**Who and why**
- Bottlers of five-litre water, supplied through the companies that build their packing lines. Those companies order in yearly contracts and put a cell into service in days.
- People now lift the bottles into cartons. The work injures backs and limits the line.

**Product**
- A six-axis palletizing arm with its own stand and a gripper that sets sixteen bottles into four cartons at once.
- 1,000 a year. Middle price class: uptime counts for more than the last saving.

**Performance**
- Reach 2.55 m, from the base axis to the wrist centre.
- Payload 180 kg at the tool face, on top of the gripper, for other work later. Daily load: sixteen bottles of 5 kg.
- Pick, quarter turn, place and return within 8 s, round the clock.
- Base turns at least 150° either way, the gripper at least 270°, with all lines connected.
- Each neck returns to its place within 1 mm.

**Bottles and cartons**
- 48 mm necks with a carrying collar.
- Two by two in a carton, 168 mm apart along the row of cartons and 200 mm across it. Cartons 336 mm apart.
- Carton spacing can be changed with hand tools. Each carton's bottles are released separately.

**Limits**
- Fixed parts within 1.5 m square on the floor.
- Complete machine under 2.2 t, for the halls' cranes.
- Wet hall with splashing water.

**Must fit**
- Tool face ISO 9409-1-160-6-M12.
- Stands already in use: eight M24 threads on an 800 mm circle, in pairs 15° apart.
- 400 V drives and 24 V from a separate cabinet; air at 6 bar.

**Safety**
- ISO 10218-1.
- Loss of power or air drops neither arm nor bottles.
- A trapped person can be freed by moving any axis without its drive.

The designer's answer:

**What the shoulder has to hold**

The shoulder decides the machine, so I start there. I divide the reach into 320 mm from the base axis to the shoulder, 1,075 mm of lower arm, a 200 mm rise at the elbow and 1,142.5 mm to the wrist centre. With the lower arm at its 85° limit this gives 320 + 1,071 + 1,160 = 2,551 mm.

I allow 90 kg for the gripper, 110 for the wrist, 260 for the elbow group and 150 for the lower arm. Stretched out with 180 kg at the tool face, the shoulder sees (270 × 2.45 + 110 × 2.2 + 260 × 1.3 + 150 × 0.55) × 9.81, about 13,000 Nm. The reducer drawn there is rated at 4,900 Nm and the axis peaks at 12,250, so it can't do this unaided.

A counterweight half a metre behind the axis would need 8,700 / (9.81 × 0.5) = 1,770 kg, which the 2.2 t limit rules out. A spring does it. A 185 mm crank on the foot of the lower arm pulls a rod, and the rod compresses three nested springs in a housing that swings in the frame. Their rates add up to 134 N/mm. The force is 22 kN with the arm upright and, 193 mm of stroke later, 48 kN at 85°. There the lever is 182 mm, so the spring carries about 8,700 Nm.

The middle spring is wound left-handed, and steps centre all three at both ends. The rod's eye and the housing's trunnions have spherical roller bearings, so small errors of alignment don't bend the 60 mm rod.

The load outruns the spring most when the lower arm leans 20 to 40° forward and the upper arm is level. I estimate 6,200 Nm left for axis 2 there with the full 180 kg, and about 4,500 Nm with 80 kg of bottles. So 4,900 Nm leaves under a tenth over the daily load, too little on estimated masses, and carries the full payload only within the peak. Leaned back to its 65° limit, the arm has to be held against the spring instead: 39 kN × 0.182 m is 7,100 Nm, of which the arm's own weight takes about 2,000.

**Six drives**

Axes 1, 2, 3, 5 and 6 get bought cycloidal reducers, whose own bearings carry the next link; at axis 5 a ball bearing on the far side helps. Axes 2 and 3 share one size with a ratio of 229: 3,600 rpm gives 94°/s, and I rate them at 90.

Axis 1 needs a hollow centre for the cables. A pinion running directly on the 90-tooth centre wheel would put the motor's axis 135 mm out and its flank 45 mm from the centre, inside the cable guide. An idler moves the motor out to 248 mm. The train gives 5:1 and the reducer 37:1, so 185 in all. At full stretch the inertia is roughly 3,600 kgm². The peak of 7,750 Nm then reaches 100°/s in 0.8 s, and a quarter turn takes about 1.7 s. Two of these leave over 4 s for lifting, lowering and gripping.

Axis 4 could have a cycloidal unit too. But the 1,000 Nm size of axis 5 has its input gear in its 28 mm bore, and the hollow one of axis 1 weighs 66 kg. I use two spur stages, 17:119 and 14:104, whose last wheel fits round a tail shaft with a 70 mm bore for cables and air. The price is play. The layshaft's bearings therefore sit in two cups bored 0.22 mm off centre. Their stems stand out of the closed gear case and are turned to the same mark before motor 4 goes on. I expect two to three arc minutes to remain; at the end of a 1,340 mm gripper, 3' × 670 mm is 0.6 mm.

With the gripper's own axis level, axes 4 and 5 see up to (180 × 0.2 + 90 × 0.45) × 9.81 = 750 Nm against 961 rated. Bottles have to hang plumb, though: with the gripper level, 80 kg some 0.9 m from the wrist would bring 700 Nm on top of the gripper's own 400, too much for steady running.

**Castings and shafts**

At 1,000 a year, ductile iron in sand suits the big links: it takes ribs, oil rooms and cable passages in one piece. The moulds ask for 1.5° of draft and windows for the cores, and machined faces get 3 mm of stock. The lower arm has 12 mm walls and bows sideways, from the reducer face at its foot to one 200 mm further right at its head, which leaves the middle free for the upper arm.

The arm tube turns in two taper roller bearings. At the front one, where it measures 150 mm outside and 130 inside, the static moment is about 4.2 kNm. Divided by 144,000 mm³, that is 29 MPa. Four times as much, for notch and hard stops, still stays under this iron's fatigue limit of about 180.

Motor covers are cast in gravity dies. The gears are 16MnCr5, hobbed slightly thin to allow for growth in hardening. The stand is welded from S235 plate, and the seats under the feet are milled after welding so that the base isn't strained when it is bolted down.

**Holding a bottle without air**

Suction would drop the bottles with the air supply, so I grip under the collar. In each head a 25 mm cylinder pushes a grooved spool 5 mm down. This rocks two jaws by about 20° and moves each lip some 19 mm outward. A spring closes them. The lips hang almost plumb under their pivots, so the bottle's weight has hardly any lever to open them.

Four heads share a plate, one plate for each carton, on cross bars that slide along slotted beams once the plate is off. Two twin valves give each carton its own half. With 32 jaws and 16 bridges in every gripper, an extrusion die pays: both are sawn from profile. The 32 steel cheeks are blanked.

**Lines that don't wind up**

A hose run straight from the elbow to the gripper would wrap round the arm as axes 4 and 6 turn. I take air and the valves' cable through the hollow of axis 4, out at the tube's collar, and along the wrist to a rotary union round the gripper's hub. A stay holds the union's outer ring to the tilting body, so the hose follows axis 5 only. Motor 6's cables wind round axis 5 like a clock spring.

The worst place is the bow beside the elbow. I estimate that it flexes on a 63 mm radius, where 7.5 diameters of the 11.4 mm motor cable would be 86.

Each motor has a spring-applied brake. Each of six buttons on the frame releases one of them, and only while the controller's enable line is on, so a shorted switch frees nothing while that line is off.

**Assembly and service**

The frame takes its reducer and the base, then goes onto the stand over two locating sleeves. Axis 2, the lower arm and the balancer follow; a hydraulic tool holds the balancer's springs until it is pinned. The upper arm and wrist are built separately and bolted on, then come connector box, harness and the last covers. The gripper arrives complete. Oil plugs are reached from outside, and paired holes at the zeros of axes 1 to 5 take a calibration gauge.

**Check against the brief**

- Reach: met, 2,551 mm.
- Payload of 180 kg on top of the gripper: missed as a continuous load. Axis 2 needs up to 6,200 Nm against 4,900 rated, and axis 3 about 5,240 against 4,670. Both are within peak, for seconds. With the bottles they need about 4,500 and 3,900, within rating, but axis 2 only barely, and not near its backward limit, where the spring asks about 5,100. Both axes need a larger reducer and motor, rated above all these loads and the drives' own extra weight; that takes room in the castings and part of the 0.3 t left under the mass limit.
- Cycle of 8 s: to be tested. Four ramps of 0.8 s at 7,750 Nm would average 4,900 Nm rms at axis 1 against 3,100 rated, so gentler ones have to be worked out for the bottles first. Continuous duty: missed at the cable bow beside the elbow, and to be tested once that is wider. At 63 mm it is too tight to last, so its clamps must move and the harness grow until no pose bends it below 86; the wider bow needs clear space beside the elbow. The spring works must confirm its fatigue factor of 1.28, and the reducers' life has to be calculated.
- Turning: met at the base, 170°. The gripper turns 360°, but only while axis 5 is bent less than about 90°. Beyond that the long gripper or its air tubes strike the arm if axis 6 turns, so the cell's program must keep out of there.
- Placing within 1 mm: to be tested. The play of axis 4 alone may use 0.6 mm, and the gears of axis 1 another 0.4 (0.5' × 2.55 m), so the reducers' play and the arm's give have to be added up beforehand.
- Bottle pattern, carton spacing and separate release: met by the head positions (168 by 200 mm, cartons 336 apart), slots and valves. Grip on the real necks is to be tested.
- Floor space: met, 1,330 mm square.
- Mass: met as drawn, about 1.9 t, partly estimated; to be added up again with the larger drives of axes 2 and 3.
- Tool face: met, with the standard's screws, recess and 12 mm locating hole. A hole of 10 mm, like those for the gripper's other pins, wouldn't take the pin of a later tool. The flange is 17 mm thick there, so that the hole keeps a floor. Base circle: met, eight M24 bolts on 800 mm, in pairs 15° apart. Supplies: met, 400 V, 24 V and 6 bar. Stands already in use have no seats for the two locating sleeves, so there the sleeves are left out.
- Wet hall: gaskets, glands and IP67 motors are in place; to be tested.
- Loss of power or air: springs close brakes and jaws; to be tested with the rest of ISO 10218-1. Freeing an axis by hand is to be tested too; it needs 24 V and the enable line, so the cabinet must keep both alive when the drives are off, in a power cut too. Upward, axes 2 and 3 miss this: arm and bottles load them with up to 4,500 and 3,900 Nm, about 2.7 and 3.4 kN at the wrist, so a crane's sling or a hand drive that holds the axis before its brake opens has to be settled before release. Safety against a shorted button is missed: it would then release its brake and let the arm fall, so each needs a second contact in series, and the controller must report the first that sticks. How the brake board reads both contacts of six buttons over its one monitor core has to be worked out.
- Volume: the processes suit 1,000 a year. The thick knots of frame, arm housing, wrist housing and balancer housing may still shrink, so the first castings should be X-rayed.
- Price: not costed.
- Into service within days: not shown; setting up a first cell has to be timed.

**Still to be drawn**

The model that follows doesn't have these four points yet, and each holds up its release:
- drives of axes 2 and 3
- cable bow at the elbow
- brake buttons
- means of lifting axes 2 and 3 without their drives

design.py (build123d, millimetres) builds the pieces and their assembly, and ends with product, the parts list, where each made piece names the folder of its shop programs. Its other words: bodies: what moves as one, the first standing still; joins: how the copies of a body hold; joints: a tree, each at 0 in the pose drawn; stops: copies that meet at the end of a range; loops: pins that close a linkage; couples: gears, screws, belts and cables; springs: their two ends; order: each copy with the way it comes from, and how far; show: about six seconds of the product at work; stands: false if it is held, hung or bolted down; mounted: what a wall, door or bench holds; along: threaded on before the wire is fixed; yearly: how many are made in a year; spec: the ratings, loads, sizes and flows of such a product; drives: what moves each axis; tools: tool points with their payload; harnesses: wires and cables with their ends, holds and runs, cut to length. Part 1 of 6:

FILE: design.py
"""Six-axis arm, 2.55 m reach and 180 kg, on its pedestal, with a gripper for sixteen bottles.

Each link is drawn in a frame of its own: X forward, Y to the robot's left, Z up, at the zero of its axis.
"""

import functools
import math
from bisect import bisect
from collections import namedtuple
from itertools import accumulate

from build123d import *


# ---------------------------------------------------------------- sizes

SHOULDER_X, SHOULDER_Z = 320, 780
LOWER_ARM, ELBOW_RISE, UPPER_ARM, HAND = 1075, 200, 1142.5, 200
POSE = {1: 0, 2: 25.5, 3: 33, 4: 0, 5: 31.5, 6: 0}
RANGE = {1: (-170, 170), 2: (-65, 85), 3: (-180, 70), 4: (-300, 300), 5: (-120, 120), 6: (-360, 360)}
SPEED = {1: 100, 2: 90, 3: 90, 4: 190, 5: 140, 6: 190}

STOCK = 3  # left on the machined faces of castings
LEAD = 0.8  # lead-in chamfer of bores, spigots and shaft ends
PLAY = 0.06  # comes off a spigot that slides into its H7 bore
TIGHT = 0.06  # is added to a pin or bush that is pressed in
SEAT, LARGE_SEAT = 0.012, 0.04  # interference of the ring of a small and of a large bearing
FIXTURE_HOLE, DRAFT = 8.5, 1.5
GASKET, GASKET_GAP = 2, 1.6  # flat rubber, free and screwed down
FOAM, FOAM_GAP = 3, 2  # the same for the soft closed-cell foam, ASTM D1056 2A1, under covers of sheet
PITCH = {3: 0.5, 4: 0.7, 5: 0.8, 6: 1, 8: 1.25, 10: 1.5, 12: 1.75, 16: 2, 20: 2.5, 24: 3}
TAP_DRILL = {3: 2.5, 4: 3.3, 5: 4.2, 6: 5, 8: 6.8, 10: 8.5, 12: 10.2, 16: 14, 20: 17.5, 24: 21}
PORTS, PORT_SUNK = {10: (1, 18), 12: (1.5, 32), 16: (1.5, 28)}, 2  # ports for sealing plugs, DIN 3852: fine pitch and spot face; its depth under the cast skin
CLEARANCE = {3: 3.4, 4: 4.5, 5: 5.5, 6: 6.6, 8: 9, 10: 11, 12: 13.5, 16: 17.5, 20: 22, 24: 25}
CLINCH = {3: (4.2, 6.3, 1.5), 4: (5.4, 7.9, 2), 5: (6.4, 8.7, 2)}  # self-clinching nuts: shank, body, height
HEAD = {3: 5.5, 4: 7, 5: 8.5, 6: 10, 8: 13, 10: 16, 12: 18, 16: 24, 20: 30}

# Pedestal
PEDESTAL, PEDESTAL_X = 1190, -70
PEDESTAL_H, PEDESTAL_TOP, PEDESTAL_WALL = 450, 31.75, 9.53  # height and plates
PEDESTAL_FOOT, PEDESTAL_BRIM, ANCHOR_PITCH = 19.05, 70, 800
SPOT_FACE, GUIDE_SLEEVE = 1.5, (36, -6, 10)  # seats of the feet, milled after welding; diameter and ends of the two sleeves that locate the base

# Base and connector box
BASE_R, BASE_UNDER, BASE_NECK, BASE_NOSE = 318, 12, 228, -375
FOOT_TOP, FOOT_BOLT_R, FOOT_BOLT_SPREAD, EYE_R, FOOT_HOLE_R = 50, 400, 7.5, 438, 474
FEET = (45, 135, 225, 315)
FOOT_OUTLINE = [(150, 150), (250, 182), (360, 182, 12), (360, 360, 45), (182, 360, 12), (182, 250)]
BASE_SEAT, STOP_PAD_TOP, STOP_PAD_STEP = 190, 192, 15
BOX_SHEET, BOX_BEND, BOX_LOW, BOX_TOP = 2.66, 3.2, 14, 202
BOX_REAR, BOX_HALF, BOX_FRONT_HALF, BOX_CORNER = -595, 256, 204, 52
LID_LIP, LID_PLAY, LID_EAVE, LID_TAB, LID_SCREWS = 24, 1, 14, 28, (-510, 120)  # screws: along the sides, and across the front
PAD_PLATE, PAD_PLATE_AT = (62, 52, 4.76), (-290, 62, 191)
BOTTOM_SHEET, BOTTOM_PCD, BOTTOM_DRAIN = 1.9, 660, 12  # the plate that closes the base and carries the harness's loop
PLATE, PLATE_WINDOW, PLATE_SCREWS = (480, 166), (440, 130), (460, 148)
LID_FOAM, TRUNK_Z, TRUNK_HOLE, TRUNK_BORE, TRUNK_SCREWS = 5, 72, 50, 21, 58  # lid gasket, and the gland where the harness leaves the box
POWER_FLANGE, POWER_SCREWS, POWER_WINDOW = (140, 43), (130, 32), (112, 35)  # heavy-duty bulkhead housing, size 24B of EN 175301-801
EARTH_BAR, EARTH_WAYS, EARTH_PITCH = (104, 10, 14), 10, 8

# Frame
DECK_R, DECK_UNDER, DECK_TOP, DECK_PAD = 236, 290, 436, 440
MOTOR_1_BEARING, GEAR_1_Z, GEAR_1_FACE = 140, 354, 26
STOP_PIN_R, STOP_PIN_Z, STOP_PIN_D = 305, 330, 50  # meets its block at 171 degrees, and bends to take a crash
STOP_PIN_FREE, STOP_PIN_HELD, STOP_BOSS, STOP_SCREW_Y = 120, 70, 96, 46
EAR_INSIDE, EAR_OUTSIDE = 180, 225
EAR_OUTLINE = [(-412, 360), (-250, 360), (-250, 440, 10), (-236, 470, 20), (-322, 690, 55), (-422, 690, 55), (-414, 480, 60),
               (-466, 444, 8), (-466, 412, 6), (-412, 402, 6)]
FAR_EAR_OUTLINE = [(-296, 304, 30), (-30, 304, 16), (-30, 440, 16), (-215, 490, 90), (-330, 690, 55), (-440, 690, 55), (-390, 470, 120)]
OUTRIGGER = [(-150, -120), (-290, -150), (-262, -400), (-62, -400), (30, -215)]  # the box that carries the far ear
LEDGE, LEDGE_HOLES = [(-60, -345), (6, -345, 12), (80, -200), (0, -200)], [(-4 + 11 * k, -330 + 21 * k) for k in range(5)]  # for the fixture
OUTRIGGER_LOW, OUTRIGGER_TOP, OUTRIGGER_WALL = 320, 424, 20
COLUMN_OUTLINE = [(60, 340), (300, 340, 60), (480, 520, 80), (535, 760), (105, 760), (95, 560, 80), (60, 470, 40)]
# The column is a closed box. Its core stands in three windows of the far wall, given as diameter and place; the lowest drains it
COLUMN_SIDES, COLUMN_WALL, COLUMN_WINDOWS = (-55, 48), 16, [(70, (285, 470)), (60, (170, 505)), (24, (258, 398))]
GUIDE_BORE, GUIDE_RING_Z, GUIDE_FLANGE, GUIDE_NICHE = 105, 430, 132, 170
CRADLE_OUTLINE = [(-100, 25), (-404, 25, 10), (-404, -30, 20), (-252, -190), (-100, -190)]
BAY_OUTLINE = [(28, 572, 12), (36, 400, 25), (80, 358, 25), (212, 356, 60), (326, 440, 60), (360, 520, 20), (240, 580, 20)]
BAY_FACE, BAY_FLOOR, BAY_SHEET, BAY_INLET = 238, 112, 3.04, (150, 505)
HATCH, HATCH_AT = (120, 52), (182, 415)
BUTTONS, BUTTON_PITCH, BUTTONS_AT, GUARD_THICK, BREATHER_AT = 6, 18, (222, 484), 8, (118, 497)
BOARD_THICK, BUTTON_HOLE, GLAND_HOLE, INLET_BORE, WRIST_BORE = 1.6, 8, 56, 20, 14
BRAKE_BOARD, BRAKE_BOARD_HOLES, BRAKE_BOARD_RISE, BRAKE_STANDOFF, SWITCH_HEIGHT = (150, 56), (138, 44), 12, 12, 5
MEASURE_BOARD, MEASURE_BOARD_HOLES, MEASURE_BOARD_AT, MEASURE_STANDOFF = (100, 96), (88, 86), (206, 503), 10

# Lower arm: rows along its length (z, rear, front, outer side, inner side, fullness)
ARM_ROWS = [(-10, -140, 140, -284, -94, 7), (110, -138, 152, -280, -88, 7), (250, -128, 168, -275, -80, 7), (420, -128, 168, -288, -78, 7),
            (560, -138, 168, -325, -112, 7), (720, -158, 172, -380, -158, 7), (870, -172, 176, -420, -200, 7),
            (990, -168, 170, -428, -236, 7), (1085, -158, 158, -426, -250, 7)]
ARM_WALL, ARM_WELL, ARM_HUB_FLOOR, ARM_RECESS = 12, 254, 30, -266
FOOT_HUB, HEAD_HUB = (-80, -296), (-280, -438)  # faces for the reducer and for the cover
ARM_COVER, ARM_COVER_PCD, ARM_COVER_HOLE, ARM_SHEET = 292, 276, 120, 3.04
ARM_BOSSES = [(19 + side * 76, y, z) for y, z in ((-70, 365), (-90, 525)) for side in (-1, 1)]
CRANK, CRANK_EAR = 185, (32, 63)

# Balancer, along its own axis from the trunnions
TRUNNION_X, TRUNNION_Z, BALANCER_Y = -365, 633, -190
BALANCER_R, BALANCER_REAR, BALANCER_FRONT, SPRING_SEAT, TRUNNION_FACE = 168, -152, 362, 340, 176
REAR_FLANGE_R, REAR_EAR_R, REAR_SCREW_R, REAR_PLATE, CAP_RIM = 172, 175, 161, 9.53, 7
ROD_D, ROD_LENGTH, EYE_SHANK, EYE_WIDE = 60.325, 550, 100, 50
GUIDE_ENDS, GUIDE_BUSH, GUIDE_RIM, WIPER = (130, 405), (69.85, 50.8), 18, 6.35
TRUNNION_FLOOR, TRUNNION_BEARING_Z, TRUNNION_SCREW_Z, END_CAP = 169, 183, 195, (95, 10)  # outward from the balancer's axis
Spring = namedtuple("Spring", "wire outer coils free step hand")
# Together they pull 22 kN with the lower arm upright and 48 kN at full reach, at 295 to 730 MPa of shear; steps centre them at both ends.
# They come from a spring works, hot-coiled, ground, shot-peened and preset, for a fatigue factor of 1.28; the middle one is left-handed.
SPRINGS = {"Outer spring": Spring(28.575, 292, 6.5, 660, 0, "right"), "Middle spring": Spring(23.812, 229, 8, 620, 4, "left"),
           "Inner spring": Spring(19.05, 175, 10.25, 590, 8, "right")}
END_COILS, STEEL_DENSITY = 1.25, 0.00785  # what grinding leaves of the two closed coils; grams a cubic millimetre
SPRING_STEPS = [(116, 0), (116, 4, -1), (89.5, 4), (89.5, 8, -1), (67, 8)]

# Arm housing and tube, along X from axis 3
HOUSING_FRONT, HOUSING_REAR, GEAR_COVER_REAR, GEAR_COVER_PLATE = 255, -245, -285, 12
MOTOR_4_AT = (-115, 200, 228)
# Across axis 4: the two steps of the gear case's corner behind motor 4, with their ends along it, and the square foot under case and cover
CASE_STEPS = [([(184, -79), (287, -58, 14), (287, 118, 14), (200, 136), (150, 30)], -224, -152),
              ([(150, -66, 8), (280, -50, 12), (280, 104, 12), (150, 120, 8)], -160, -136)]
CASE_FOOT = [(-122, -166, 6), (72, -166, 6), (72, -110, 6), (-122, -60, 6)]
REAR_WEB = [(-172, -24, 8), (-132, -24, 8), (-60, 20, 200), (84, 62, 8), (84, 120, 8), (-60, 230, 8), (-172, 190, 8)]
FRONT_WEB = [(-172, -16, 8), (-142, -16, 8), (-70, 46, 200), (44, 88, 8), (-60, 230, 8), (-172, 150, 8)]
STOP_BLOCK = [(104, -150, 8), (160, -160, 10), (174, -82, 30), (207, -14, 10), (207, 56, 8), (104, 56, 8)]
FRONT_BEARING_X, REAR_BEARING_X, GEAR_4_X = 200, -128, -160
TUBE_JOINT = 5  # tube and tail shaft are two pieces, as the lathe takes 300 mm
TUBE_FLANGE, TUBE_FLANGE_THICK, TUBE_FLANGE_R, WRIST_PILOT = 675, 22, 120, 170
# The layshaft's bearings sit in two eccentric cups, whose stems stand out of the shut case. Before motor 4 goes on, both are turned by their flats
# to the same dot of their scales, until 0.02 of backlash is left at the wheel's tightest spot, and locked by their nuts; they give +-0.16.
ECCENTRIC, ECCENTRIC_BUSH, LAYSHAFT_FRONT = 0.22, (60, 19), -165  # throw; outside and depth of the cup
BUSH_FLOOR, BUSH_STEM, BUSH_WALL, BUSH_END = 6, 16, 13, 39
BUSH_FLATS, BUSH_SCALE = (9, 5), (20, 9, 20)  # across and high; radius, dots and degrees between them

# End stops of axes 2 and 3: two degrees past the range, a cast horn and a cast lug squeeze a buffer between them
Stop = namedtuple("Stop", "angle spread y")  # the horn's middle from X toward Z, and from there to its two striking faces
BUFFER, BUFFER_R, OVERRUN = (60, 40, 20), 221, 2
STOP_2, STOP_3 = Stop(-68.5, 13.5, -128), Stop(-135, 7, -206)
LUGS_2 = {side: STOP_2.angle + end + side * (STOP_2.spread + OVERRUN) for side, end in zip((-1, 1), RANGE[2])}
LUGS_3 = {side: STOP_3.angle + end + side * (STOP_3.spread + OVERRUN) for side, end in zip((-1, 1), RANGE[3])}

# Wrist, from the wrist centre
FORK_GAP, CHEEK_LEFT, CHEEK_RIGHT, CHEEK_ROLL, THROAT = 89, 120, -160, 22, -150
# Outlines of cheeks and covers, as circles (x, z, radius): at the joint face and at the cover's crown
LEFT_COVER = [(102, 0, 62), (14, 8, 114), (-300, 52, 60), (-388, 0, 70), (-300, -52, 60), (14, -8, 114)]
LEFT_COVER_CROWN = [(52, 0, 24), (14, 8, 30), (-262, 36, 26), (-330, 0, 20), (-262, -36, 26), (14, -8, 30)]
LEFT_COVER_HIGH, LEFT_COVER_TAIL, LEFT_TAIL_HIGH = 60, [(-400, 0, 48), (-502, 0, 28)], 20
LEFT_COVER_RIDGE = [(200, 49), (-284, 49), (-470, 16)]  # its back, seen from above: flat, and falling to the tail
LEFT_COVER_SCREWS = [(150, 0), (-132, 104), (-132, -104), (-386, 64), (-386, -64)]
LEFT_COVER_ROOM, WRIST_BULKHEAD = -446, 10  # the end of the cables' window; the wall that shuts the wrist off from the tube
# Motor 6's cables wind 500 degrees round axis 5, like a clock spring, from a clamp on the cheek to a clip that a post carries through the sleeve.
LOOP_BORE, LOOP_ANGLE, LOOP_POST, LOOP_CLIP = 12, -40, (30, 52, 90), (16, 7)  # post: radius, foot, length; the clip's eye from its screw
RIGHT_COVER = [(34, 0, 130), (-170, 4, 108), (-280, 0, 66), (-170, -4, 108)]
RIGHT_COVER_CROWN, RIGHT_COVER_HIGH = [(14, 0, 78), (-170, 4, 74), (-276, 0, 30), (-170, -4, 74)], 36
RIGHT_COVER_SEAT, WRIST_BUFFER = 12, (42, 32, 10)
MOTOR_5_Y, GEAR_5_Y, GEAR_5_FACE = -115, -164, 14
TILT_BOX, TILT_HALF, TILT_REAR, MOTOR_6_X, REDUCER_6_X = (156, 136, 16), 82, -70, 60, 178
TOOL_FLANGE, TOOL_PCD, TOOL_RECESS = 200, 160, 100  # ISO 9409-1-160-6-M12

# Gripper, down from the tool flange
HUB_D, HUB_THICK, HUB_GRIP, HUB_SCREWS, HUB_DOWELS = 184, 22, 9, (88, 80), 160
ADAPTER, ADAPTER_THICK = (300, 320), 19.05
BEAM, BEAM_LENGTH, BEAM_X, BEAM_SLOTS, BEAM_CAP = (40, 80), 1340, 130, 40, 4
SIDE_PLATE, SIDE_PLATES_Y = (44, 78, 4.76), (-470, -618)
CARTONS, CARTON_PITCH, HEAD_PITCH, HEAD_X = 4, 336, 168, 100
CARRIER, CARRIER_SUNK, CARRIER_SCREW_X = (300, 50.8, 38.1), 9.05, 60
HEAD_PLATE, HEAD_PLATE_WINDOW = (300, 220, 19.05), (130, 80)
TRAY_SHEET, TRAYS = 3.04, {"Valve tray": (170, 668), "Manifold tray": (-580, -270)}  # from y to y
MANIFOLD, MANIFOLD_X, MANIFOLDS_Y, MANIFOLD_PITCH, MANIFOLD_REACH = (140, 40, 40), -65, (528, 350, -350, -528), 26, 36
VALVE_BASE, VALVE_BODY, VALVE_COIL, VALVES_AT = (36, 76, 18), (27, 104, 32), (24, 36, 30), ((118, 600), (62, 470))
BLANK_STEM, BLANK_GRIP = (8, 18), (10, 20)  # the plug for an 8 mm push-in fitting, ISO 14743: diameters and lengths
JUNCTION_BOX, JUNCTION_BOX_AT = (90, 80, 64), (-95, 248)
# Ring-shaped rotary union round the hub: it lets axis 6 turn its full range under the hose
UNION, UNION_RACE, UNION_FOOT, UNION_SCREWS = 236, 206, 4, 195
STAY_ANGLE, STAY_R, STAY_FOOT, STAY_TOP, STAY_WIDE, STAY_SHEET, STAY_BEND = 40, 88, 26, 116, 18, 2.66, 3.2

# Bottle head, down from the top of its bridge; the jaws swing in Y and Z
YOKE, YOKE_SPACER = (25.4, 86, 12.7), (22.225, 16)
HANGER_PITCH, HANGER_D, HANGER_LENGTH = 66, 14.287, 168
HANGER_FLATS = (12, 10)  # for a spanner: across and high
BRIDGE, BRIDGE_ARCH, BRIDGE_WEB = (48, 94, 60), 38, 14
HEAD_CHEEK, HEAD_CHEEK_SCREWS = 3.42, (58, -51)
HEAD_CHEEK_OUTLINE = [(38, -42, 4), (38, -84, 8), (18, -84, 4), (18, -128, 5)]  # one half; the tongue centres the bottle's neck
JAW_PIVOT, JAW_NOSE, JAW_NOSE_D, JAW_HUB, JAW_WIDE, JAW_PIN = (24, -72), (10, -69.5), 9, 16, 47.4, (6, 55)
JAW_BORE = JAW_PIN[0] - 0.02  # the dowel is pressed into the jaw, and turns in the cheeks
# The lips close to 46 under the collar of a 48 mm neck. They lie plumb under the pivots, so the bottle's weight cannot open them.
JAW_LEG = [(27, -66), (44, -84, 8), (44, -118, 8), (36, -130, 3), (23, -130, -2), (23, -126), (32, -126, 2), (37, -116, 6), (37, -88, 6), (22, -77)]
CYLINDER_BORE, CYLINDER_D, CYLINDER_HIGH, CYLINDER_STROKE = 25, 30, 80, 5
CYLINDER_NOSE, CYLINDER_ROD = (22, 1.5, 22), (10, 1.25, 28, 50)  # ISO 6432: thread, pitch, length; thread, pitch, its start and end
SPOOL_D, SPOOL_FLANGE, SPOOL_TOP, SPOOL_GROOVE = 28, 3, -36, 9.1

# Gears: module, teeth, profile shift, and what the hob takes off the tooth's thickness
# That allows for 0.1% of growth and up to 0.1 of ovality in the quench, and leaves 0.04 modules of backlash at the tightest spot of each fixed mesh:
# under half an arc minute at axes 1 and 5. The last stage of axis 4 is closed up by its eccentric bushes.
Gear = namedtuple("Gear", "module teeth shift backlash")
GEARS = {"Pinion 1": Gear(2.5, 18, 0, 0.08), "Idler 1": Gear(2.5, 45, 0, 0.12), "Centre wheel": Gear(2.5, 90, 0, 0.17),
         "Pinion 4": Gear(1.5, 17, 0, 0.05), "Layshaft wheel": Gear(1.5, 119, 0, 0.14), "Layshaft": Gear(2.5, 14, 0.3, 0.04),
         "Tube wheel": Gear(2.5, 104, -0.3, 0.13), "Pinion 5": Gear(2, 20, 0, 0.07), "Idler 5": Gear(2, 90, 0, 0.14), "Input wheel": Gear(2, 80, 0, 0.14)}
PRESSURE_ANGLE = 20

# Servo motors, from the flange face; wound for 1.6 Nm/A, they induce 350 V at 3600 rpm inside
Motor = namedtuple("Motor", "width corner length flange pilot shaft reach key pcd screw kg sold")
MOTORS = {
    "Main motor": Motor(180, 44, 205, 20, 110, 32, 38, 10, 215, 12, 22,
                        "AC servo motor 180 frame, 400 V, 24 Nm, 15 A, 3600 rpm, IP67, with 24 V brake, resolver and thermistor"),
    "Shoulder motor": Motor(180, 44, 295, 20, 110, 32, 38, 10, 215, 12, 32,
                            "AC servo motor 180 frame, 400 V, 32 Nm, 20 A, 3600 rpm, IP67, with 24 V brake, resolver and thermistor"),
    "Wrist motor": Motor(140, 36, 205, 16, 95, 24, 32, 8, 165, 10, 14,
                         "AC servo motor 140 frame, 400 V, 20 Nm, 12.5 A, 3600 rpm, IP67, with 24 V brake, resolver and thermistor"),
    "Flange motor": Motor(100, 29, 165, 10, 70, 19, 28, 6, 115, 8, 6,
                          "AC servo motor 100 frame, 400 V, 6 Nm, 4 A, 3600 rpm, IP67, with 24 V brake, resolver and thermistor")}
MOTOR_6_SOCKETS = {-1: (26, 185), 1: (27, 110)}  # radius and angle round axis 5
MOTOR_COVER_HIGH, PILOT_HIGH, HUB_GAP = 17, 10, 4

# Cycloidal reducers, from the output face toward the motor; bolt rings are count, circle, thread
Reducer = namedtuple("Reducer", "output body flange flange_from flange_to length gears bore race case_bolts output_bolts ratio kg sold")
REDUCERS = {
    "Base reducer": Reducer(330, 364, 456, 36, 62, 95, 12, 140, 13, (18, 416, 12), (12, 250, 16), 37, 66, "sealed hollow cycloidal reducer, 3100 Nm, ratio 37"),
    "Arm reducer": Reducer(250, 284, 340, 45, 75, 125, 14, 36, 14, (16, 312, 12), (18, 190, 16), 229, 57, "sealed cycloidal reducer, 4900 Nm, ratio 229"),
    "Wrist reducer": Reducer(136, 160, 189, 38, 56, 70, 8, 28, 9, (12, 175, 8), (6, 96, 10), 35, 10, "sealed cycloidal reducer, 1000 Nm, ratio 35"),
    "Flange reducer": Reducer(122, 144, 172, 24, 42, 62, 8, 22, 8, (12, 158, 6), (10, 72, 8), 105, 7, "sealed cycloidal reducer, 500 Nm, ratio 105")}
# Bores of the O-rings in the output faces: each lies round the input gear's bore, and the wrist's round its through bolts too
OUTPUT_SEALS = {"Arm reducer": 50, "Wrist reducer": 116, "Flange reducer": 50}

# Rolling bearings and lip seals: bore, outside, width
BEARINGS = {"Idler bearing": (20, 47, 20.6, "double-row angular contact ball bearing 3204"),
            "Eye bearing": (40, 90, 38, "sealed spherical roller bearing BS2-2308"),
            "Trunnion bearing": (50, 90, 28, "sealed spherical roller bearing BS2-2210"),
            "Front bearing": (150, 210, 38, "taper roller bearing 32930"),
            "Rear bearing": (100, 150, 32, "taper roller bearing 32020"),
            "Layshaft bearing": (25, 52, 19.25, "taper roller bearing 32205"),
            "Support bearing": (100, 125, 13, "sealed ball bearing 61820")}
# Circlip DIN 472 47 x 1.75: thickness, width, lugs and their holes; diameter and width of its groove
CIRCLIP, CIRCLIP_GROOVE = (1.75, 4.4, 6.4, 2.5), (49.5, 1.85)
CORD, GROOVE = 2.5, (2, 3.4)  # O-rings, squeezed 20% in grooves of this depth and width
SEALS = {"Guide seal": (GUIDE_BORE, 140, 12), "Front seal": (180, 210, 15), "Rear seal": (95, 120, 12)}  # each opens toward its +z

CONDUIT = 23  # outside of the dress hose, a corrugated conduit NW 17
# Cable clamps: bore, height of the bore over the foot; each is two halves, drawn as one block
CLAMPS = {"Arm clamp": (32, 24), "Branch clamp": (30, 24), "Wrist clamp": (19, 18), "Cheek clamp": (LOOP_BORE, 14), "Lead clamp": (17, 18),
          "Hose clamp": (CONDUIT, 42)}
CLAMP_LINERS = {"Arm clamp": 27, "Branch clamp": 25, "Wrist clamp": 17}  # the bores of their rubber inserts
DRESS_BEND, DRESS_BORE, DRESS_SCREWS = 42, 18, 40  # the flanged bend where the dress hose begins: radius, bore, screws
CLAMP_POST = 78  # carries a clamp inside an arm

# ---------------------------------------------------------------- frames

X, Y, Z = Vector(1, 0, 0), Vector(0, 1, 0), Vector(0, 0, 1)
HERE, FLIP = Location(), Rot(180, 0, 0)


def place(origin, way=Z, x=None):
    """A frame at origin whose z runs along way."""
    return Plane(origin, x_dir=x or (X if abs(way.X) < 0.5 else Y), z_dir=way).location


def up(z):
    return Pos(0, 0, z)


def polar(radius, degrees):
    return radius * math.cos(math.radians(degrees)), radius * math.sin(math.radians(degrees))


def ring(count, circle, start=None):
    """Points on a bolt circle; they straddle x unless start is given."""
    return [polar(circle / 2, (180 / count if start is None else start) + k * 360 / count) for k in range(count)]


def grid(width, height, centre=(0, 0)):
    return [(centre[0] + u * width / 2, centre[1] + v * height / 2) for u, v in ((1, 1), (-1, 1), (-1, -1), (1, -1))]


def row(count, pitch):
    return [(k - (count - 1) / 2) * pitch for k in range(count)]


def radial(angle, radius, y):
    """A frame that looks outward from the Y axis, at an angle from X toward Z."""
    return Rot(0, -angle, 0) * place((radius, y, 0), X)


def buffer_seat(angle, side, y):
    """The foot of a buffer whose face lies at that angle, and looks toward larger (1) or smaller (-1) angles."""
    return Rot(0, -angle, 0) * place((BUFFER_R, y, -side * BUFFER[2]), Z * side, Y)


def pitch_radius(name):
    return GEARS[name].module * GEARS[name].teeth / 2


def tip_radius(name):
    return pitch_radius(name) + GEARS[name].module * (1 + GEARS[name].shift)


def centres(a, b):
    return pitch_radius(a) + pitch_radius(b)


BASE = Pos(0, 0, PEDESTAL_H) * Rot(0, 0, 180)
FRAME = BASE * Rot(0, 0, POSE[1])
ARM = FRAME * Pos(SHOULDER_X, 0, SHOULDER_Z) * Rot(0, POSE[2], 0)
HOUSING = ARM * up(LOWER_ARM) * Rot(0, POSE[3], 0)
TUBE = HOUSING * up(ELBOW_RISE) * Rot(POSE[4], 0, 0)
WRIST = TUBE * Pos(UPPER_ARM, 0, 0)
TILT = WRIST * Rot(0, POSE[5], 0)
TOOL = TILT * Rot(POSE[6], 0, 0)
GRIPPER = TOOL * place((HAND, 0, 0), -X, Z)
ALONG_X, ALONG_Y = place((0, 0, 0), X), place((0, 0, 0), Y)
AXIS_2, AXIS_4 = place((SHOULDER_X, 0, SHOULDER_Z), Y), place((0, 0, ELBOW_RISE), X)
ARM_HEAD = place((0, 0, LOWER_ARM), Y)

# The crank points at the trunnions when the lower arm stands upright.
TO_TRUNNION = Vector(TRUNNION_X - SHOULDER_X, 0, TRUNNION_Z - SHOULDER_Z)
CRANK_PIN = place(TO_TRUNNION.normalized() * CRANK + Y * BALANCER_Y, Y)
TRUNNION = place((TRUNNION_X, BALANCER_Y, TRUNNION_Z), Y)
PULL = (FRAME.inverse() * ARM * CRANK_PIN).position - TRUNNION.position
FULL_PULL = (CRANK_PIN.inverse() * Rot(0, -RANGE[2][1], 0) * Pos(TO_TRUNNION + Y * BALANCER_Y)).position.normalized()  # from the crank pin, at full reach
BALANCER = FRAME * place(TRUNNION.position, PULL.normalized(), PULL.cross(Y).normalized())
EYE = BALANCER * up(PULL.length)
PISTON_Z = PULL.length - EYE_SHANK - ROD_LENGTH
PISTON = BALANCER * up(PISTON_Z)

# Gear trains
TRAIN_1 = Rot(0, 0, MOTOR_1_BEARING)
IDLER_1_R = centres("Centre wheel", "Idler 1")
MOTOR_1_R = IDLER_1_R + centres("Idler 1", "Pinion 1")
IDLER_5_X = -centres("Input wheel", "Idler 5")
MOTOR_5_X = IDLER_5_X - centres("Idler 5", "Pinion 5")
IDLER_SPACER, IDLER_PIN_DEPTH = 4, 22
IDLER_1 = TRAIN_1 * place((IDLER_1_R, 0, GEAR_1_Z + GEAR_1_FACE + 1), -Z)
IDLER_5 = place((IDLER_5_X, GEAR_5_Y + 10, 0), -Y)
SPAN_4 = math.hypot(MOTOR_4_AT[1], MOTOR_4_AT[2] - ELBOW_RISE)
STAGE_1, STAGE_2 = centres("Pinion 4", "Layshaft wheel"), centres("Layshaft", "Tube wheel")
LAYSHAFT_BEARING = math.degrees(math.atan2(MOTOR_4_AT[2] - ELBOW_RISE, MOTOR_4_AT[1])
                                + math.acos((STAGE_2 ** 2 + SPAN_4 ** 2 - STAGE_1 ** 2) / (2 * STAGE_2 * SPAN_4)))
LAYSHAFT_AT = polar(STAGE_2, LAYSHAFT_BEARING)
LAYSHAFT = AXIS_4 * Pos(*LAYSHAFT_AT)
BUSH_SEAT = Rot(0, 0, LAYSHAFT_BEARING) * Pos(STAGE_2, -ECCENTRIC)
GEAR_CASE = [(0, 0, 152), (MOTOR_4_AT[1] + 38, MOTOR_4_AT[2] - ELBOW_RISE - 38, 40), (MOTOR_4_AT[1] + 38, MOTOR_4_AT[2] - ELBOW_RISE + 38, 40),
             (*LAYSHAFT_AT, 111)]

# Where each motor and reducer sits: its kind, the casting that holds it, and its place there
Mount = namedtuple("Mount", "kind casting seat")
LINKS = {"Base": BASE, "Frame": FRAME, "Lower arm": ARM, "Arm housing": HOUSING, "Arm tube": TUBE, "Wrist housing": WRIST, "Tilt housing": TILT}
MOTOR_MOUNTS = {1: Mount("Main motor", "Frame", TRAIN_1 * place((MOTOR_1_R, 0, DECK_PAD), Z, -Y)),
                2: Mount("Shoulder motor", "Frame", place((SHOULDER_X, FOOT_HUB[0] + 185, SHOULDER_Z), Y, -Z)),
                3: Mount("Main motor", "Arm housing", place((0, HEAD_HUB[0] + 185, 0), Y)),
                4: Mount("Wrist motor", "Arm housing", place(MOTOR_4_AT, X, -Z)),
                5: Mount("Wrist motor", "Wrist housing", place((MOTOR_5_X, MOTOR_5_Y, 0), Y, -X)),
                6: Mount("Flange motor", "Tilt housing", place((MOTOR_6_X, 0, 0), -X))}
REDUCER_MOUNTS = {1: Mount("Base reducer", "Frame", up(BASE_NECK)),
                  2: Mount("Arm reducer", "Frame", AXIS_2 * up(FOOT_HUB[0])),
                  3: Mount("Arm reducer", "Arm housing", ALONG_Y * up(HEAD_HUB[0])),
                  5: Mount("Wrist reducer", "Wrist housing", place((0, -TILT_HALF, 0), -Y)),
                  6: Mount("Flange reducer", "Tilt housing", place((REDUCER_6_X, 0, 0), -X))}
OUTPUTS = {1: BASE * up(BASE_NECK), 2: ARM * ALONG_Y * up(FOOT_HUB[0]), 3: ARM * ARM_HEAD * up(HEAD_HUB[0]),
           5: TILT * REDUCER_MOUNTS[5].seat, 6: TOOL * REDUCER_MOUNTS[6].seat}

# Cable clamps; the cable runs along the x of each place
CLAMP_MOUNTS = {"deck": Mount("Arm clamp", "Frame", place((95, -165, DECK_PAD + 22), Z, Vector(*polar(1, -60)))),
                "branch": Mount("Branch clamp", "Frame", place((-38, 92, DECK_PAD + 42), Z, Y)),
                "foot": Mount("Arm clamp", "Lower arm", place((0, -205, 265), Y, Z)),
                "head": Mount("Arm clamp", "Lower arm", place((0, -335, 810), Y, Z)),
                "elbow": Mount("Arm clamp", "Arm housing", place((194, -20, 328), Z, Y)),
                "side": Mount("Lead clamp", "Arm housing", place((226, 130, ELBOW_RISE), Y, Z)),
                "case": Mount("Wrist clamp", "Arm housing", AXIS_4 * Rot(0, 0, -75) * place((160, 70, -222), X, -Z)),
                "cheek": Mount("Cheek clamp", "Wrist housing", place((-178, CHEEK_LEFT, 34), Y, Vector(4, 0, 1).normalized())),
                "hose": Mount("Hose clamp", "Arm tube", place((572, 112, 0), Y, X))}
# The dress hose begins at the front of the arm housing. Its lines come through the hollow of axis 4, so that 300 degrees of turn cannot wind it up
DRESS_FOOT = place((278, 107, 0), Y, X)
DRESS_MOUTH = place((DRESS_BEND, 0, DRESS_BEND), X)


def world(mount):
    return LINKS[mount.casting] * mount.seat


FOOT_BOLTS = [polar(FOOT_BOLT_R, angle + side * FOOT_BOLT_SPREAD) for angle in FEET for side in (-1, 1)]
SLEEVED_BOLTS = FOOT_BOLTS[::4]
STOP_PADS = [Rot(0, 0, k * STOP_PAD_STEP) for k in range(-10, 11)]
EQUIPMENT_PAD = place((410, 99, 0), Y)
STAY_PAD = TILT.inverse() * GRIPPER * Rot(0, 0, STAY_ANGLE) * place((STAY_R, 0, STAY_TOP - 16), X, Z)
FRAME_BOSSES = [place(p, Y) for p in ((134, 100, 750), (135, 56, 660), (108, 54, 757), (356, 72, 582))]
BUFFERS_2 = [Pos(SHOULDER_X, 0, SHOULDER_Z) * buffer_seat(STOP_2.angle + side * STOP_2.spread, side, STOP_2.y) for side in (-1, 1)]
BUFFERS_3 = [buffer_seat(angle, -side, STOP_3.y) for side, angle in LUGS_3.items()]
BUFFERS_5 = [place((THROAT - 22, -52, side * 92), Vector(76, 0, side * 44), Y) for side in (-1, 1)]
CASE_BOSS = AXIS_4 * Rot(0, 0, -64) * place((160, 99, -210), X)
SYNC_PAD = radial(-81, 198, -218)
ZERO_1, LEVEL_PLUG = place((0, 225, 310), Y), place((-114, 254, 396), Y)
DRAIN_1, DRAIN_1_PLUG = (Rot(0, 0, -60) * at for at in (Pos(143, 0, BASE_NECK), place((188, 0, 209), X)))  # under the reducer, and out through the neck
PLUGS_5, PLUGS_6 = [Pos(-78, side * 58, RIGHT_COVER_HIGH) for side in (-1, 1)], [place((101, 0, side * 87), Z * side) for side in (-1, 1)]

# ---------------------------------------------------------------- sketches and features

CUT = Mode.SUBTRACT


def outline(points):
    """A face from corners (u, v); a third number rounds the corner or, if negative, chamfers it."""
    corners = []
    for before, corner, after in zip([points[-1], *points], points, [*points[1:], points[0]]):
        at, size = Vector(*corner[:2]), corner[2] if len(corner) > 2 else 0
        back, on = ((Vector(*p[:2]) - at).normalized() for p in (before, after))
        half = math.radians(back.get_angle(on)) / 2
        reach = size / math.tan(half) if size > 0 else -size
        crown = at + (back + on).normalized() * (size / math.sin(half) - size) if size > 0 else None
        corners.append((at + back * reach, crown, at + on * reach))
    rim = []
    for (start, crown, end), (following, _, _) in zip(corners, [*corners[1:], corners[0]]):
        if (end - start).length > 1e-6:
            rim.append(Edge.make_line(start, end) if crown is None else Edge.make_three_point_arc(start, crown, end))
        if (following - end).length > 1e-6:
            rim.append(Edge.make_line(end, following))
    return Face(Wire(rim))


def belt(circles, grow=0):
    """The face that a belt round circles (u, v, radius), taken anticlockwise, encloses."""
    pairs = list(zip(circles, [*circles[1:], circles[0]]))
    leaves = [math.degrees(math.atan2(b[1] - a[1], b[0] - a[0]) - math.acos((a[2] - b[2]) / math.dist(a[:2], b[:2]))) for a, b in pairs]
    rim = []
    for (a, b), arrive, leave in zip(pairs, [leaves[-1], *leaves], leaves):
        wrap = (leave - arrive) % 360
        arc = [Vector(*a[:2]) + Vector(*polar(a[2] + grow, arrive + wrap * part)) for part in (0, 0.5, 1)]
        rim += [Edge.make_three_point_arc(*arc), Edge.make_line(arc[2], Vector(*b[:2]) + Vector(*polar(b[2] + grow, leave)))]
    return Face(Wire(rim))


def panel(width, height, corner=0, centre=(0, 0)):
    return outline([(u, v, corner) for u, v in grid(width, height, centre)])


def disc(diameter, centre=(0, 0)):
    return Pos(*centre) * Face(Wire.make_circle(diameter / 2))


def hexagon(flats):
    return outline(ring(6, flats / math.cos(math.pi / 6), 0))


def horn(stop, inner, outer, back=0):
    """The section of an end stop's horn between two radii; its flanks stand back from the striking faces."""
    corners = [Rot(0, 0, stop.angle + side * stop.spread) * Pos(r, -side * back) for side, r in ((-1, inner), (-1, outer), (1, outer), (1, inner))]
    return outline([(at.position.X, at.position.Y, 3) for at in corners])


def inset(face, by):
    return Face(face.outer_wire().offset_2d(-by))


def around(face, count, out=0):
    """Points evenly spaced along the rim of a face, and that far out from it."""
    rim = face.outer_wire()
    return [(round(p.X, 1), round(p.Y, 1)) for p in (rim.position_at(k / count) + rim.tangent_at(k / count).cross(Z) * out for k in range(count))]


def prism(face, low, high, edge=0):
    solid = Solid.extrude(up(min(low, high)) * face, Z * abs(high - low))
    return solid.fillet(edge, solid.edges().filter_by(Plane.XY)) if edge else solid


def feature(solid, at=HERE, mode=Mode.ADD, root=0):
    """Adds or cuts a solid in one or several frames; root fillets the corner that this leaves."""
    add([frame * solid for frame in (at if isinstance(at, list) else [at])], mode=mode)
    if root:
        fillet(edges(Select.NEW), root)


def pad(face, low, high, at=HERE, edge=0, mode=Mode.ADD, root=0):
    """Extrudes a face between two heights; edge rounds both ends."""
    feature(prism(face, low, high, edge), at, mode, root)


def side_pad(face, y0, y1, edge=0, mode=Mode.ADD, root=0):
    """The same for a face drawn in X and Z."""
    pad(face, -y0, -y1, Plane.XZ.location, edge, mode, root)


def spin(points, at=HERE, mode=Mode.ADD, root=0):
    """Revolves a half section of (radius, height) corners about the z of one or several frames."""
    feature(Solid.revolve(Plane.XZ * outline(points), 360, Axis.Z), at, mode, root)


def sleeve(bore, outside, low, high, at=HERE, mode=Mode.ADD):
    spin([(bore / 2, low), (outside / 2, low), (outside / 2, high), (bore / 2, high)], at, mode)


def taper(sections, at=HERE, mode=Mode.ADD, root=0):
    """Lofts straight from face to face, each given with its height."""
    feature(Solid.make_loft([(up(z) * face).outer_wire() for face, z in sections], ruled=True), at, mode, root)


def section(x, y0, y1, z0, z1, power, mid, slope):
    """The outline across X at x. power: 2 is an ellipse, 6 nearly square. Both halves lean in from height mid by slope, the draft."""
    y, half, halves = (y0 + y1) / 2, (y1 - y0) / 2, []
    for high in (z1 - mid, z0 - mid):
        lean = min(slope * abs(high), 0.6 * half)
        turns = [k * math.pi / 400 for k in range(401)]
        rise = [abs(math.sin(t)) ** (2 / power) if 0 < k < 400 else 0 for k, t in enumerate(turns)]
        across = [math.copysign(abs(math.cos(t)) ** (2 / power), math.cos(t)) for t in turns]
        fine = [Vector(x, y + (half - lean * r) * a, mid + high * r) for a, r in zip(across, rise)]
        lengths = [0, *accumulate((b - a).length for a, b in zip(fine, fine[1:]))]
        spots = [(bisect(lengths, s := lengths[-1] * k / 12) - 1, s) for k in range(1, 12)]
        points = [fine[0], *(fine[i] + (fine[i + 1] - fine[i]) * ((s - lengths[i]) / (lengths[i + 1] - lengths[i])) for i, s in spots), fine[-1]]
        tangents = [Vector(0, -lean, sense * high).normalized() * (lengths[-1] / 12) for sense in (1, -1)]
        halves.append(Edge.make_spline(points, tangents, parameters=list(range(13)), scale=False))
    return Wire(halves)


def even(rows):
    """Rows at even steps, on curves that pass through the given ones and never overshoot them."""
    steps = [math.hypot(b[0] - a[0], max(abs(v - u) for u, v in zip(a[1:5], b[1:5]))) for a, b in zip(rows, rows[1:])]
    rates = [[(v - u) / h for u, v in zip(a, b)] for a, b, h in zip(rows, rows[1:], steps)]
    slopes = [rates[0], *([2 * p * q / (p + q) if p * q > 0 else 0 for p, q in zip(a, b)] for a, b in zip(rates, rates[1:])), rates[-1]]
    out, count = [], min(max(round(sum(steps) / 15), 20), 40)
    for i in range(count):
        s, k = i * sum(steps) / (count - 1), 0
        while k < len(steps) - 1 and s > steps[k]:
            s, k = s - steps[k], k + 1
        t, h = s / steps[k], steps[k]
        out.append([(1 + 2 * t) * (1 - t) ** 2 * a + t * (1 - t) ** 2 * h * p + t * t * (3 - 2 * t) * b + t * t * (t - 1) * h * q
                    for a, b, p, q in zip(rows[k], rows[k + 1], slopes[k], slopes[k + 1])])
    return out


def with_neighbours(rows):
    return zip([rows[0], *rows], rows, [*rows[1:], rows[-1]])


def limb(rows, wall=0, at=Plane.XY):
    """A smooth loft along X through rows (x, y0, y1, z0, z1, power); with wall, the room inside it."""
    rows = [[*r, (r[3] + r[4]) / 2] for r in rows]
    if wall:
        rows = [[r[0], *(r[i] + wall * math.hypot(1, (b[i] - a[i]) / (b[0] - a[0])) * (1 if i % 2 else -1) for i in range(1, 5)), *r[5:]]
                for a, r, b in with_neighbours(rows)]
        rows[0][0] -= 1
        rows[-1][0] += 1
    sections = []
    for a, r, b in with_neighbours(even(rows)):
        steep = min(math.hypot(1, max(abs(b[1] - a[1]), abs(b[2] - a[2])) / (b[0] - a[0])), 4)
        sections.append(at * section(*r, math.tan(math.radians(DRAFT)) * steep))
    return Solid.make_loft(sections)


# ---------------------------------------------------------------- castings, as they leave the sand


def clamp_pad(name, depth, root=4):
    """The boss that a cable clamp stands on."""
    mount = CLAMP_MOUNTS[name]
    pad(panel(36, CLAMPS[mount.kind][0] + 40, 8), -depth, 0, mount.seat, root=root)


@functools.cache
def base_casting():
    with BuildPart() as part:
        spin([(0, BASE_UNDER), (BASE_R + 3, BASE_UNDER), (BASE_R, 172, 18), (180, 190, 16), (179, BASE_NECK + STOCK), (0, BASE_NECK + STOCK)])
        taper([(panel(175, 392, 8, (BASE_NOSE + 87.5, 0)), BASE_UNDER), (panel(175, 384, 8, (BASE_NOSE + 87.5, 0)), 186)], root=4)
        corners = [Rot(0, 0, angle - 45) for angle in FEET]
        pad(outline(FOOT_OUTLINE), BASE_UNDER, FOOT_TOP + 2, corners, edge=5)
        gusset = outline([(230, 30), (352, 30), (350, 54, 8), (338, 62, 10), (306, 166, 25), (230, 176)])
        pad(gusset, 184, 202, [turn * Plane.YZ.location for turn in corners], edge=5)
        pad(gusset, -184, -202, [turn * Plane.XZ.location for turn in corners], edge=5)
        pad(disc(70), -STOCK, 20, [Pos(*p) for p in FOOT_BOLTS], root=3)
        pad(panel(92, 36, 8, (262, 0)), 160, STOP_PAD_TOP, STOP_PADS, edge=4)
        pad(panel(104, 44, 8, (-314, 0)), 170, 268, edge=5, root=4)  # block for the stop pin
        pad(panel(32, 44, 6, (0, -5)), -16, 0, DRAIN_1_PLUG)
        pad(panel(*PAD_PLATE[:2], 5), -15, 0, Pos(*PAD_PLATE_AT))
        spin([(0, 0), (BASE_R - 12, 0), (BASE_R - 15, 156, 14), (164, 172, 10), (162, BASE_SEAT - STOCK, 6), (62, BASE_SEAT - STOCK), (62, 240), (0, 240)],
             mode=CUT)
        pad(panel(300, 190, 20, (0, 68)), BASE_NOSE - 5, -230, ALONG_X, mode=CUT)
        pad(panel(58, 14, 6, (260, 0)), 145, STOP_PAD_TOP - 24, STOP_PADS, edge=5, mode=CUT)  # the pads are cored from below
    return part.part

@functools.cache
def frame_casting():
    motor_face = MOTOR_MOUNTS[2].seat.position.Y
    with BuildPart() as oil_room:
        spin([(0, 280), (179, 280), (179, 312), (186, 316), (186, 336, 6), (221, 342, 8), (221, 421, 12), (50, 421), (50, 450), (0, 450)])
        pad(outline([(150, -90), (338, -90, 24), (338, 90, 24), (150, 90)]), 349, 406, TRAIN_1, edge=6, root=14)
        side_pad(outline([(21, 477, 20), (21, 410, 20), (86, 347, 20), (351, 347, 20), (351, 477, 20)]), 186, 260, mode=CUT)
        pad(panel(200, 200, 20), -34, 0, MOTOR_MOUNTS[1].seat, mode=CUT)
        spin([(0, STOCK), (12.5, STOCK), (12.5, -2), (22, -30), (0, -30)], IDLER_1, CUT)
        pad(belt([(-70, 95, 17), (-130, 116, 17)]), 404, 430, mode=CUT)  # two ribs feed the clamps' bosses
        pad(outline([(180, 425), (196, 396, 20), (196, 330), (230, 330), (230, 425)]), -20, 20, Rot(0, 0, -60) * Plane.XZ.location, mode=CUT)
    with BuildPart() as part:
        spin([(0, DECK_UNDER - STOCK), (228, DECK_UNDER - STOCK), (228, 328, 4), (DECK_R, 334, 6), (DECK_R, DECK_TOP, 14), (0, DECK_TOP)])
        pad(outline([(120, -108), (354, -108, 32), (354, 108, 32), (262, 165, 20), (120, 150)]), 336, DECK_TOP - 2, TRAIN_1, edge=8, root=14)
        pad(outline(CRADLE_OUTLINE), 356, 416, edge=8, root=8)
        pad(outline(OUTRIGGER), OUTRIGGER_LOW, OUTRIGGER_TOP, edge=12)
        pad(outline(LEDGE), 390, 410)
        for side, ear, root in ((1, EAR_OUTLINE, 0), (-1, FAR_EAR_OUTLINE, 8)):
            side_pad(outline(ear), BALANCER_Y + side * EAR_INSIDE, BALANCER_Y + side * EAR_OUTSIDE, edge=5, root=root)
        side_pad(outline([(-410, 372), (-300, 326, 30), (-200, 310), (-200, 372)]), -4, 30, edge=5)
        side_pad(outline(COLUMN_OUTLINE), *COLUMN_SIDES, edge=12, root=14)
        spin([(0, -62), (238, -62, 6), (238, 24, 20), (192, 66, 14), (184, motor_face - 8, 10), (0, motor_face - 8)], AXIS_2, root=14)
        side_pad(outline(BAY_OUTLINE), 30, BAY_FACE + STOCK, root=8)
        side_pad(outline([(250, 990), (350, 990), (322, 1040, 16), (280, 1040, 16)]), -34, -10, edge=4, root=4)  # lifting lug
        for axis in (1, 2):
            pad(panel(184, 184, -10), -14, STOCK, MOTOR_MOUNTS[axis].seat, root=3)
        pad(disc(GUIDE_NICHE), DECK_TOP, 620, mode=CUT)
        pad(disc(GUIDE_FLANGE), DECK_TOP - 10, DECK_PAD + STOCK)
        pad(disc(30), -40, 0, FRAME_BOSSES[:2], edge=3, root=4)
        pad(disc(20), -18, 0, FRAME_BOSSES[2:], edge=2)
        pad(panel(40, 64, 6), -12, 5, Pos(SHOULDER_X, 0, SHOULDER_Z) * radial(192, 238, -38))
        pad(disc(38), -38, 0, LEVEL_PLUG)
        clamp_pad("deck", 40)
        clamp_pad("branch", 60)
        add(oil_room.part, mode=CUT)
        pad(disc(MOTORS["Main motor"].pilot - 2 * STOCK), -50, 10, MOTOR_MOUNTS[1].seat, mode=CUT)
        # oil room of axis 2, and the pockets that keep the walls even
        spin([(0, -70), (222, -70), (222, 16, 10), (190, 44, 6), (175, 44, 6), (175, -8), (139, -8), (139, 16), (146, 20), (146, 71, 12), (52, 71), (52, 120),
              (0, 120)],
             AXIS_2, CUT)
        pad(outline([(172, 46), (212, 6, 10), (212, -14), (226, -28), (226, 20), (192, 52), (172, 52)]), -12, 12,
            Pos(SHOULDER_X, 0, SHOULDER_Z) * Rot(0, -192, 0))  # a rib feeds the pad on the drum
        pad(disc(84), -EAR_OUTSIDE - 5, EAR_OUTSIDE + 5, TRUNNION, mode=CUT)
        side_pad(outline([(112, 452, 14), (242, 452, 14), (242, 386, 14), (322, 386, 14), (462, 532, 14), (470, 585, 10), (320, 535, 230), (120, 600, 12)]),
                 COLUMN_SIDES[0] + COLUMN_WALL, 28, edge=8, mode=CUT)
        for window in COLUMN_WINDOWS:
            side_pad(disc(*window), -70, -20, mode=CUT)
        side_pad(Pos(SHOULDER_X, SHOULDER_Z) * horn(STOP_2, 194, 244, BUFFER[2]), STOP_2.y - 32, 30)
        pad(disc(STOP_BOSS, (STOP_PIN_R, 0)), STOP_PIN_Z - STOCK, STOP_PIN_Z + STOP_PIN_HELD + 14)
        pad(disc(STOP_PIN_D - 2 * STOCK, (STOP_PIN_R, 0)), 300, STOP_PIN_Z + STOP_PIN_HELD, mode=CUT)
        pad(outline([(-250, -40, 12), (-350, -40, 12), (-268, -122, 12), (-226, -114, 12)]), 320, 396, edge=8, mode=CUT)
        core, middle = OUTRIGGER_TOP - OUTRIGGER_LOW - 2 * OUTRIGGER_WALL, (OUTRIGGER_LOW + OUTRIGGER_TOP) / 2
        taper([(panel(wide, core, 20, (x, middle)), -y) for x, wide, y in ((-136, 240, -246), (-158, 176, -366), (-158, 176, -430))], Plane.XZ.location, CUT)
        pad(outline([(-252, -270, 14), (-265, -166, 16), (-196, -152, 16), (-146, -202, 60), (-70, -240, 14), (-70, -270, 14)]), middle - core / 2 + 2,
            middle + core / 2 - 2, edge=12, mode=CUT)
        side_pad(outline([(125, 460, 14), (305, 460, 14), (332, 512, 14), (215, 548, 60), (125, 556, 14)]), 0, 97, edge=8, mode=CUT)
        pad(panel(300, 140, 14, (250, 116)) - disc(2 * DECK_R + 4), 300, DECK_TOP, mode=CUT)
        # recesses in the deck's wall
        feature(Plane.XZ * prism(outline([(-70, 356, 6), (-12, 356, 6), (-44, 408, 6)]), -260, -200) - prism(disc(2 * DECK_R - 8), 300, 500), mode=CUT)
        pad(disc(22), 0, 6, ZERO_1, mode=CUT)
        # bay for the boards
        side_pad(inset(outline(BAY_OUTLINE), 15), 200, BAY_FACE + 10, mode=CUT)
        side_pad(outline([(46, 556, 8), (50, 450, 8), (308, 450, 8), (338, 512, 8), (268, 556, 8)]), BAY_FLOOR, 215, edge=4, mode=CUT)
        pad(disc(56, BAY_INLET), 15, 70, ALONG_X, mode=CUT)
    return part.part


@functools.cache
def lower_arm_casting():
    along = Plane((0, 0, 0), x_dir=Z, z_dir=Y)
    with BuildPart() as room:
        add(limb(ARM_ROWS, ARM_WALL, at=along))
        pad(disc(514), ARM_RECESS - ARM_WALL, -100, ARM_HEAD, mode=CUT)
        pad(disc(382), HEAD_HUB[0] - ARM_HUB_FLOOR - 6, -100, ARM_HEAD, edge=28, mode=CUT)
        pad(disc(290), FOOT_HUB[0] - ARM_HUB_FLOOR - 6, 0, ALONG_Y, mode=CUT)
        pad(disc(160), -50, 50, CRANK_PIN, mode=CUT)
    with BuildPart() as part:
        add(limb(ARM_ROWS, at=along))
        spin([(0, ARM_RECESS), (246, ARM_RECESS, 10), (250, -100), (0, -100)], ARM_HEAD, CUT)  # the housing's disc turns here
        taper([(horn(STOP_3, 205 - back, 241 - back), -y) for back, y in ((0, STOP_3.y + 28), (0, ARM_RECESS - 6), (56, ARM_RECESS - 60))],
              up(LOWER_ARM) * Plane.XZ.location)
        gusset = outline([(236, STOP_3.y + 14), (260, ARM_RECESS - 6, 6), (166, ARM_RECESS - 70), (166, ARM_RECESS - 44), (215, ARM_RECESS - 10)])
        pad(gusset, -5, 5, [up(LOWER_ARM) * Rot(0, -STOP_3.angle, 0) * up(side * 17) for side in (-1, 1)])  # two ribs back the horn
        pad(disc(356), HEAD_HUB[0] - 10, -200, ARM_HEAD, mode=CUT)
        for hub, (inner, outer), radius in ((ALONG_Y, FOOT_HUB, 152), (ARM_HEAD, HEAD_HUB, 172)):
            spin([(0, inner + STOCK), (134, inner + STOCK), (134, inner - 2), (radius, inner - 2, 6), (radius, outer + 22, 20), (148, outer + 2),
                  (148, outer - STOCK),
                  (0, outer - STOCK)], hub)
        for side in (-1, 1):
            pad(belt([(0, 0, 58), (120, -25, 90)]), side * CRANK_EAR[0], side * (CRANK_EAR[1] + 2), CRANK_PIN, edge=5, root=8)
        pad(belt([(0, 0, 67), (140 * FULL_PULL.X, 140 * FULL_PULL.Y, 36)]), -CRANK_EAR[0], CRANK_EAR[0], CRANK_PIN, mode=CUT)
        side_pad(outline([polar(100, 175), polar(146, 175), polar(146, 222), polar(100, 222)]), BALANCER_Y - CRANK_EAR[0], BALANCER_Y + CRANK_EAR[0], mode=CUT)
        side_pad(Rot(0, 0, LUGS_2[1]) * outline([(166, 0), (244, 0, 5), (268, 136), (240, 120)]), STOP_2.y - 32, STOP_2.y + 28)  # lugs of the end stop
        side_pad(Rot(0, 0, LUGS_2[-1]) * outline([(140, 0), (140, -24), (196, -24), (222, -50), (244, -30, 8), (244, 0, 5)]), STOP_2.y - 30, STOP_2.y + 28)
        pad(disc(28), -30, 0, [place(p, Y) for p in ARM_BOSSES], edge=3, root=3)
        for hub, (inner, outer) in ((ALONG_Y, FOOT_HUB), (ARM_HEAD, HEAD_HUB)):
            pad(disc(ARM_WELL), outer - 20, inner - ARM_HUB_FLOOR + 4, hub, edge=6, mode=CUT)
        pad(disc(302), HEAD_HUB[1] + 24, HEAD_HUB[0] - ARM_HUB_FLOOR - 8, ARM_HEAD, edge=14, mode=CUT)
        feature(room.part, mode=CUT)
        for hub, (inner, _) in ((ALONG_Y, FOOT_HUB), (ARM_HEAD, HEAD_HUB)):
            sleeve(156, 220, inner - ARM_HUB_FLOOR - STOCK, inner - 10, hub)
        side_pad(belt([(8, 398, 22), (9, 428, 35), (8, 462, 18), (7, 428, 35)]), -130, -40, mode=CUT)  # cable window
        side_pad(disc(40, (67, 292)), -120, -40, mode=CUT)
        clamp_pad("foot", CLAMP_POST, 0)
        clamp_pad("head", CLAMP_POST, 0)
    return part.part


@functools.cache
def balancer_housing_casting():
    with BuildPart() as part:
        spin([(0, -130), (162, -130), (162, -70, 60), (BALANCER_R, -30, 60), (BALANCER_R, BALANCER_FRONT - 2, 42), (0, BALANCER_FRONT - 2)])
        taper([(rear_flange(), BALANCER_REAR - STOCK), (rear_flange(), -122), (rear_flange(-16, -18), -92)])
        pad(disc(196), 340, BALANCER_FRONT + STOCK, root=3)
        spin([(0, 130), (84, 130), (56, TRUNNION_FACE - 3), (56, TRUNNION_FACE + STOCK), (0, TRUNNION_FACE + STOCK)], [ALONG_Y, ALONG_Y * FLIP], root=14)
        side_pad(outline([(160, 50), (200, 66, 14), (200, 104, 14), (160, 130)]), -9, 9, edge=3, root=4)  # lifting lug
        side_pad(outline([(-160, 20), (-160, 110), (-184, 80, 10), (-184, 50, 10)]), -9, 9, edge=3, root=4)  # fixture lug
        steps = [(r, SPRING_SEAT - z) for r, z, *_ in SPRING_STEPS]
        spin([(0, -190), (149, -190), (149, 30, 60), (155, 70, 60), (155, 260, 60), (149, 300, 60), (149, SPRING_SEAT, 3), *steps, (66, SPRING_SEAT - 14),
              (57, SPRING_SEAT - 14), (57, 380), (0, 380)], mode=CUT)
        pad(panel(20, 36, 0, (150, 0)) - disc(299), 20, 310, [HERE, Rot(0, 0, 180)])  # two lands feed the lugs and the trunnions' band
    return part.part


def rear_flange(grow=0, reach=0):
    """The balancer's rear flange: a circle with an ear above and below."""
    ears = [[(side * (REAR_EAR_R + reach), 0, 22), (0, side, REAR_FLANGE_R - 1)] for side in (1, -1)]
    return belt(sum(ears, []), grow)


@functools.cache
def rod_eye_casting():
    with BuildPart() as part:
        pad(belt([(0, 0, 62), (24, EYE_SHANK - 5, 8), (-24, EYE_SHANK - 5, 8)]), -EYE_WIDE / 2, EYE_WIDE / 2 + STOCK, ALONG_Y)
        pad(disc(78), -40, 40, ALONG_Y, mode=CUT)
    return part.part
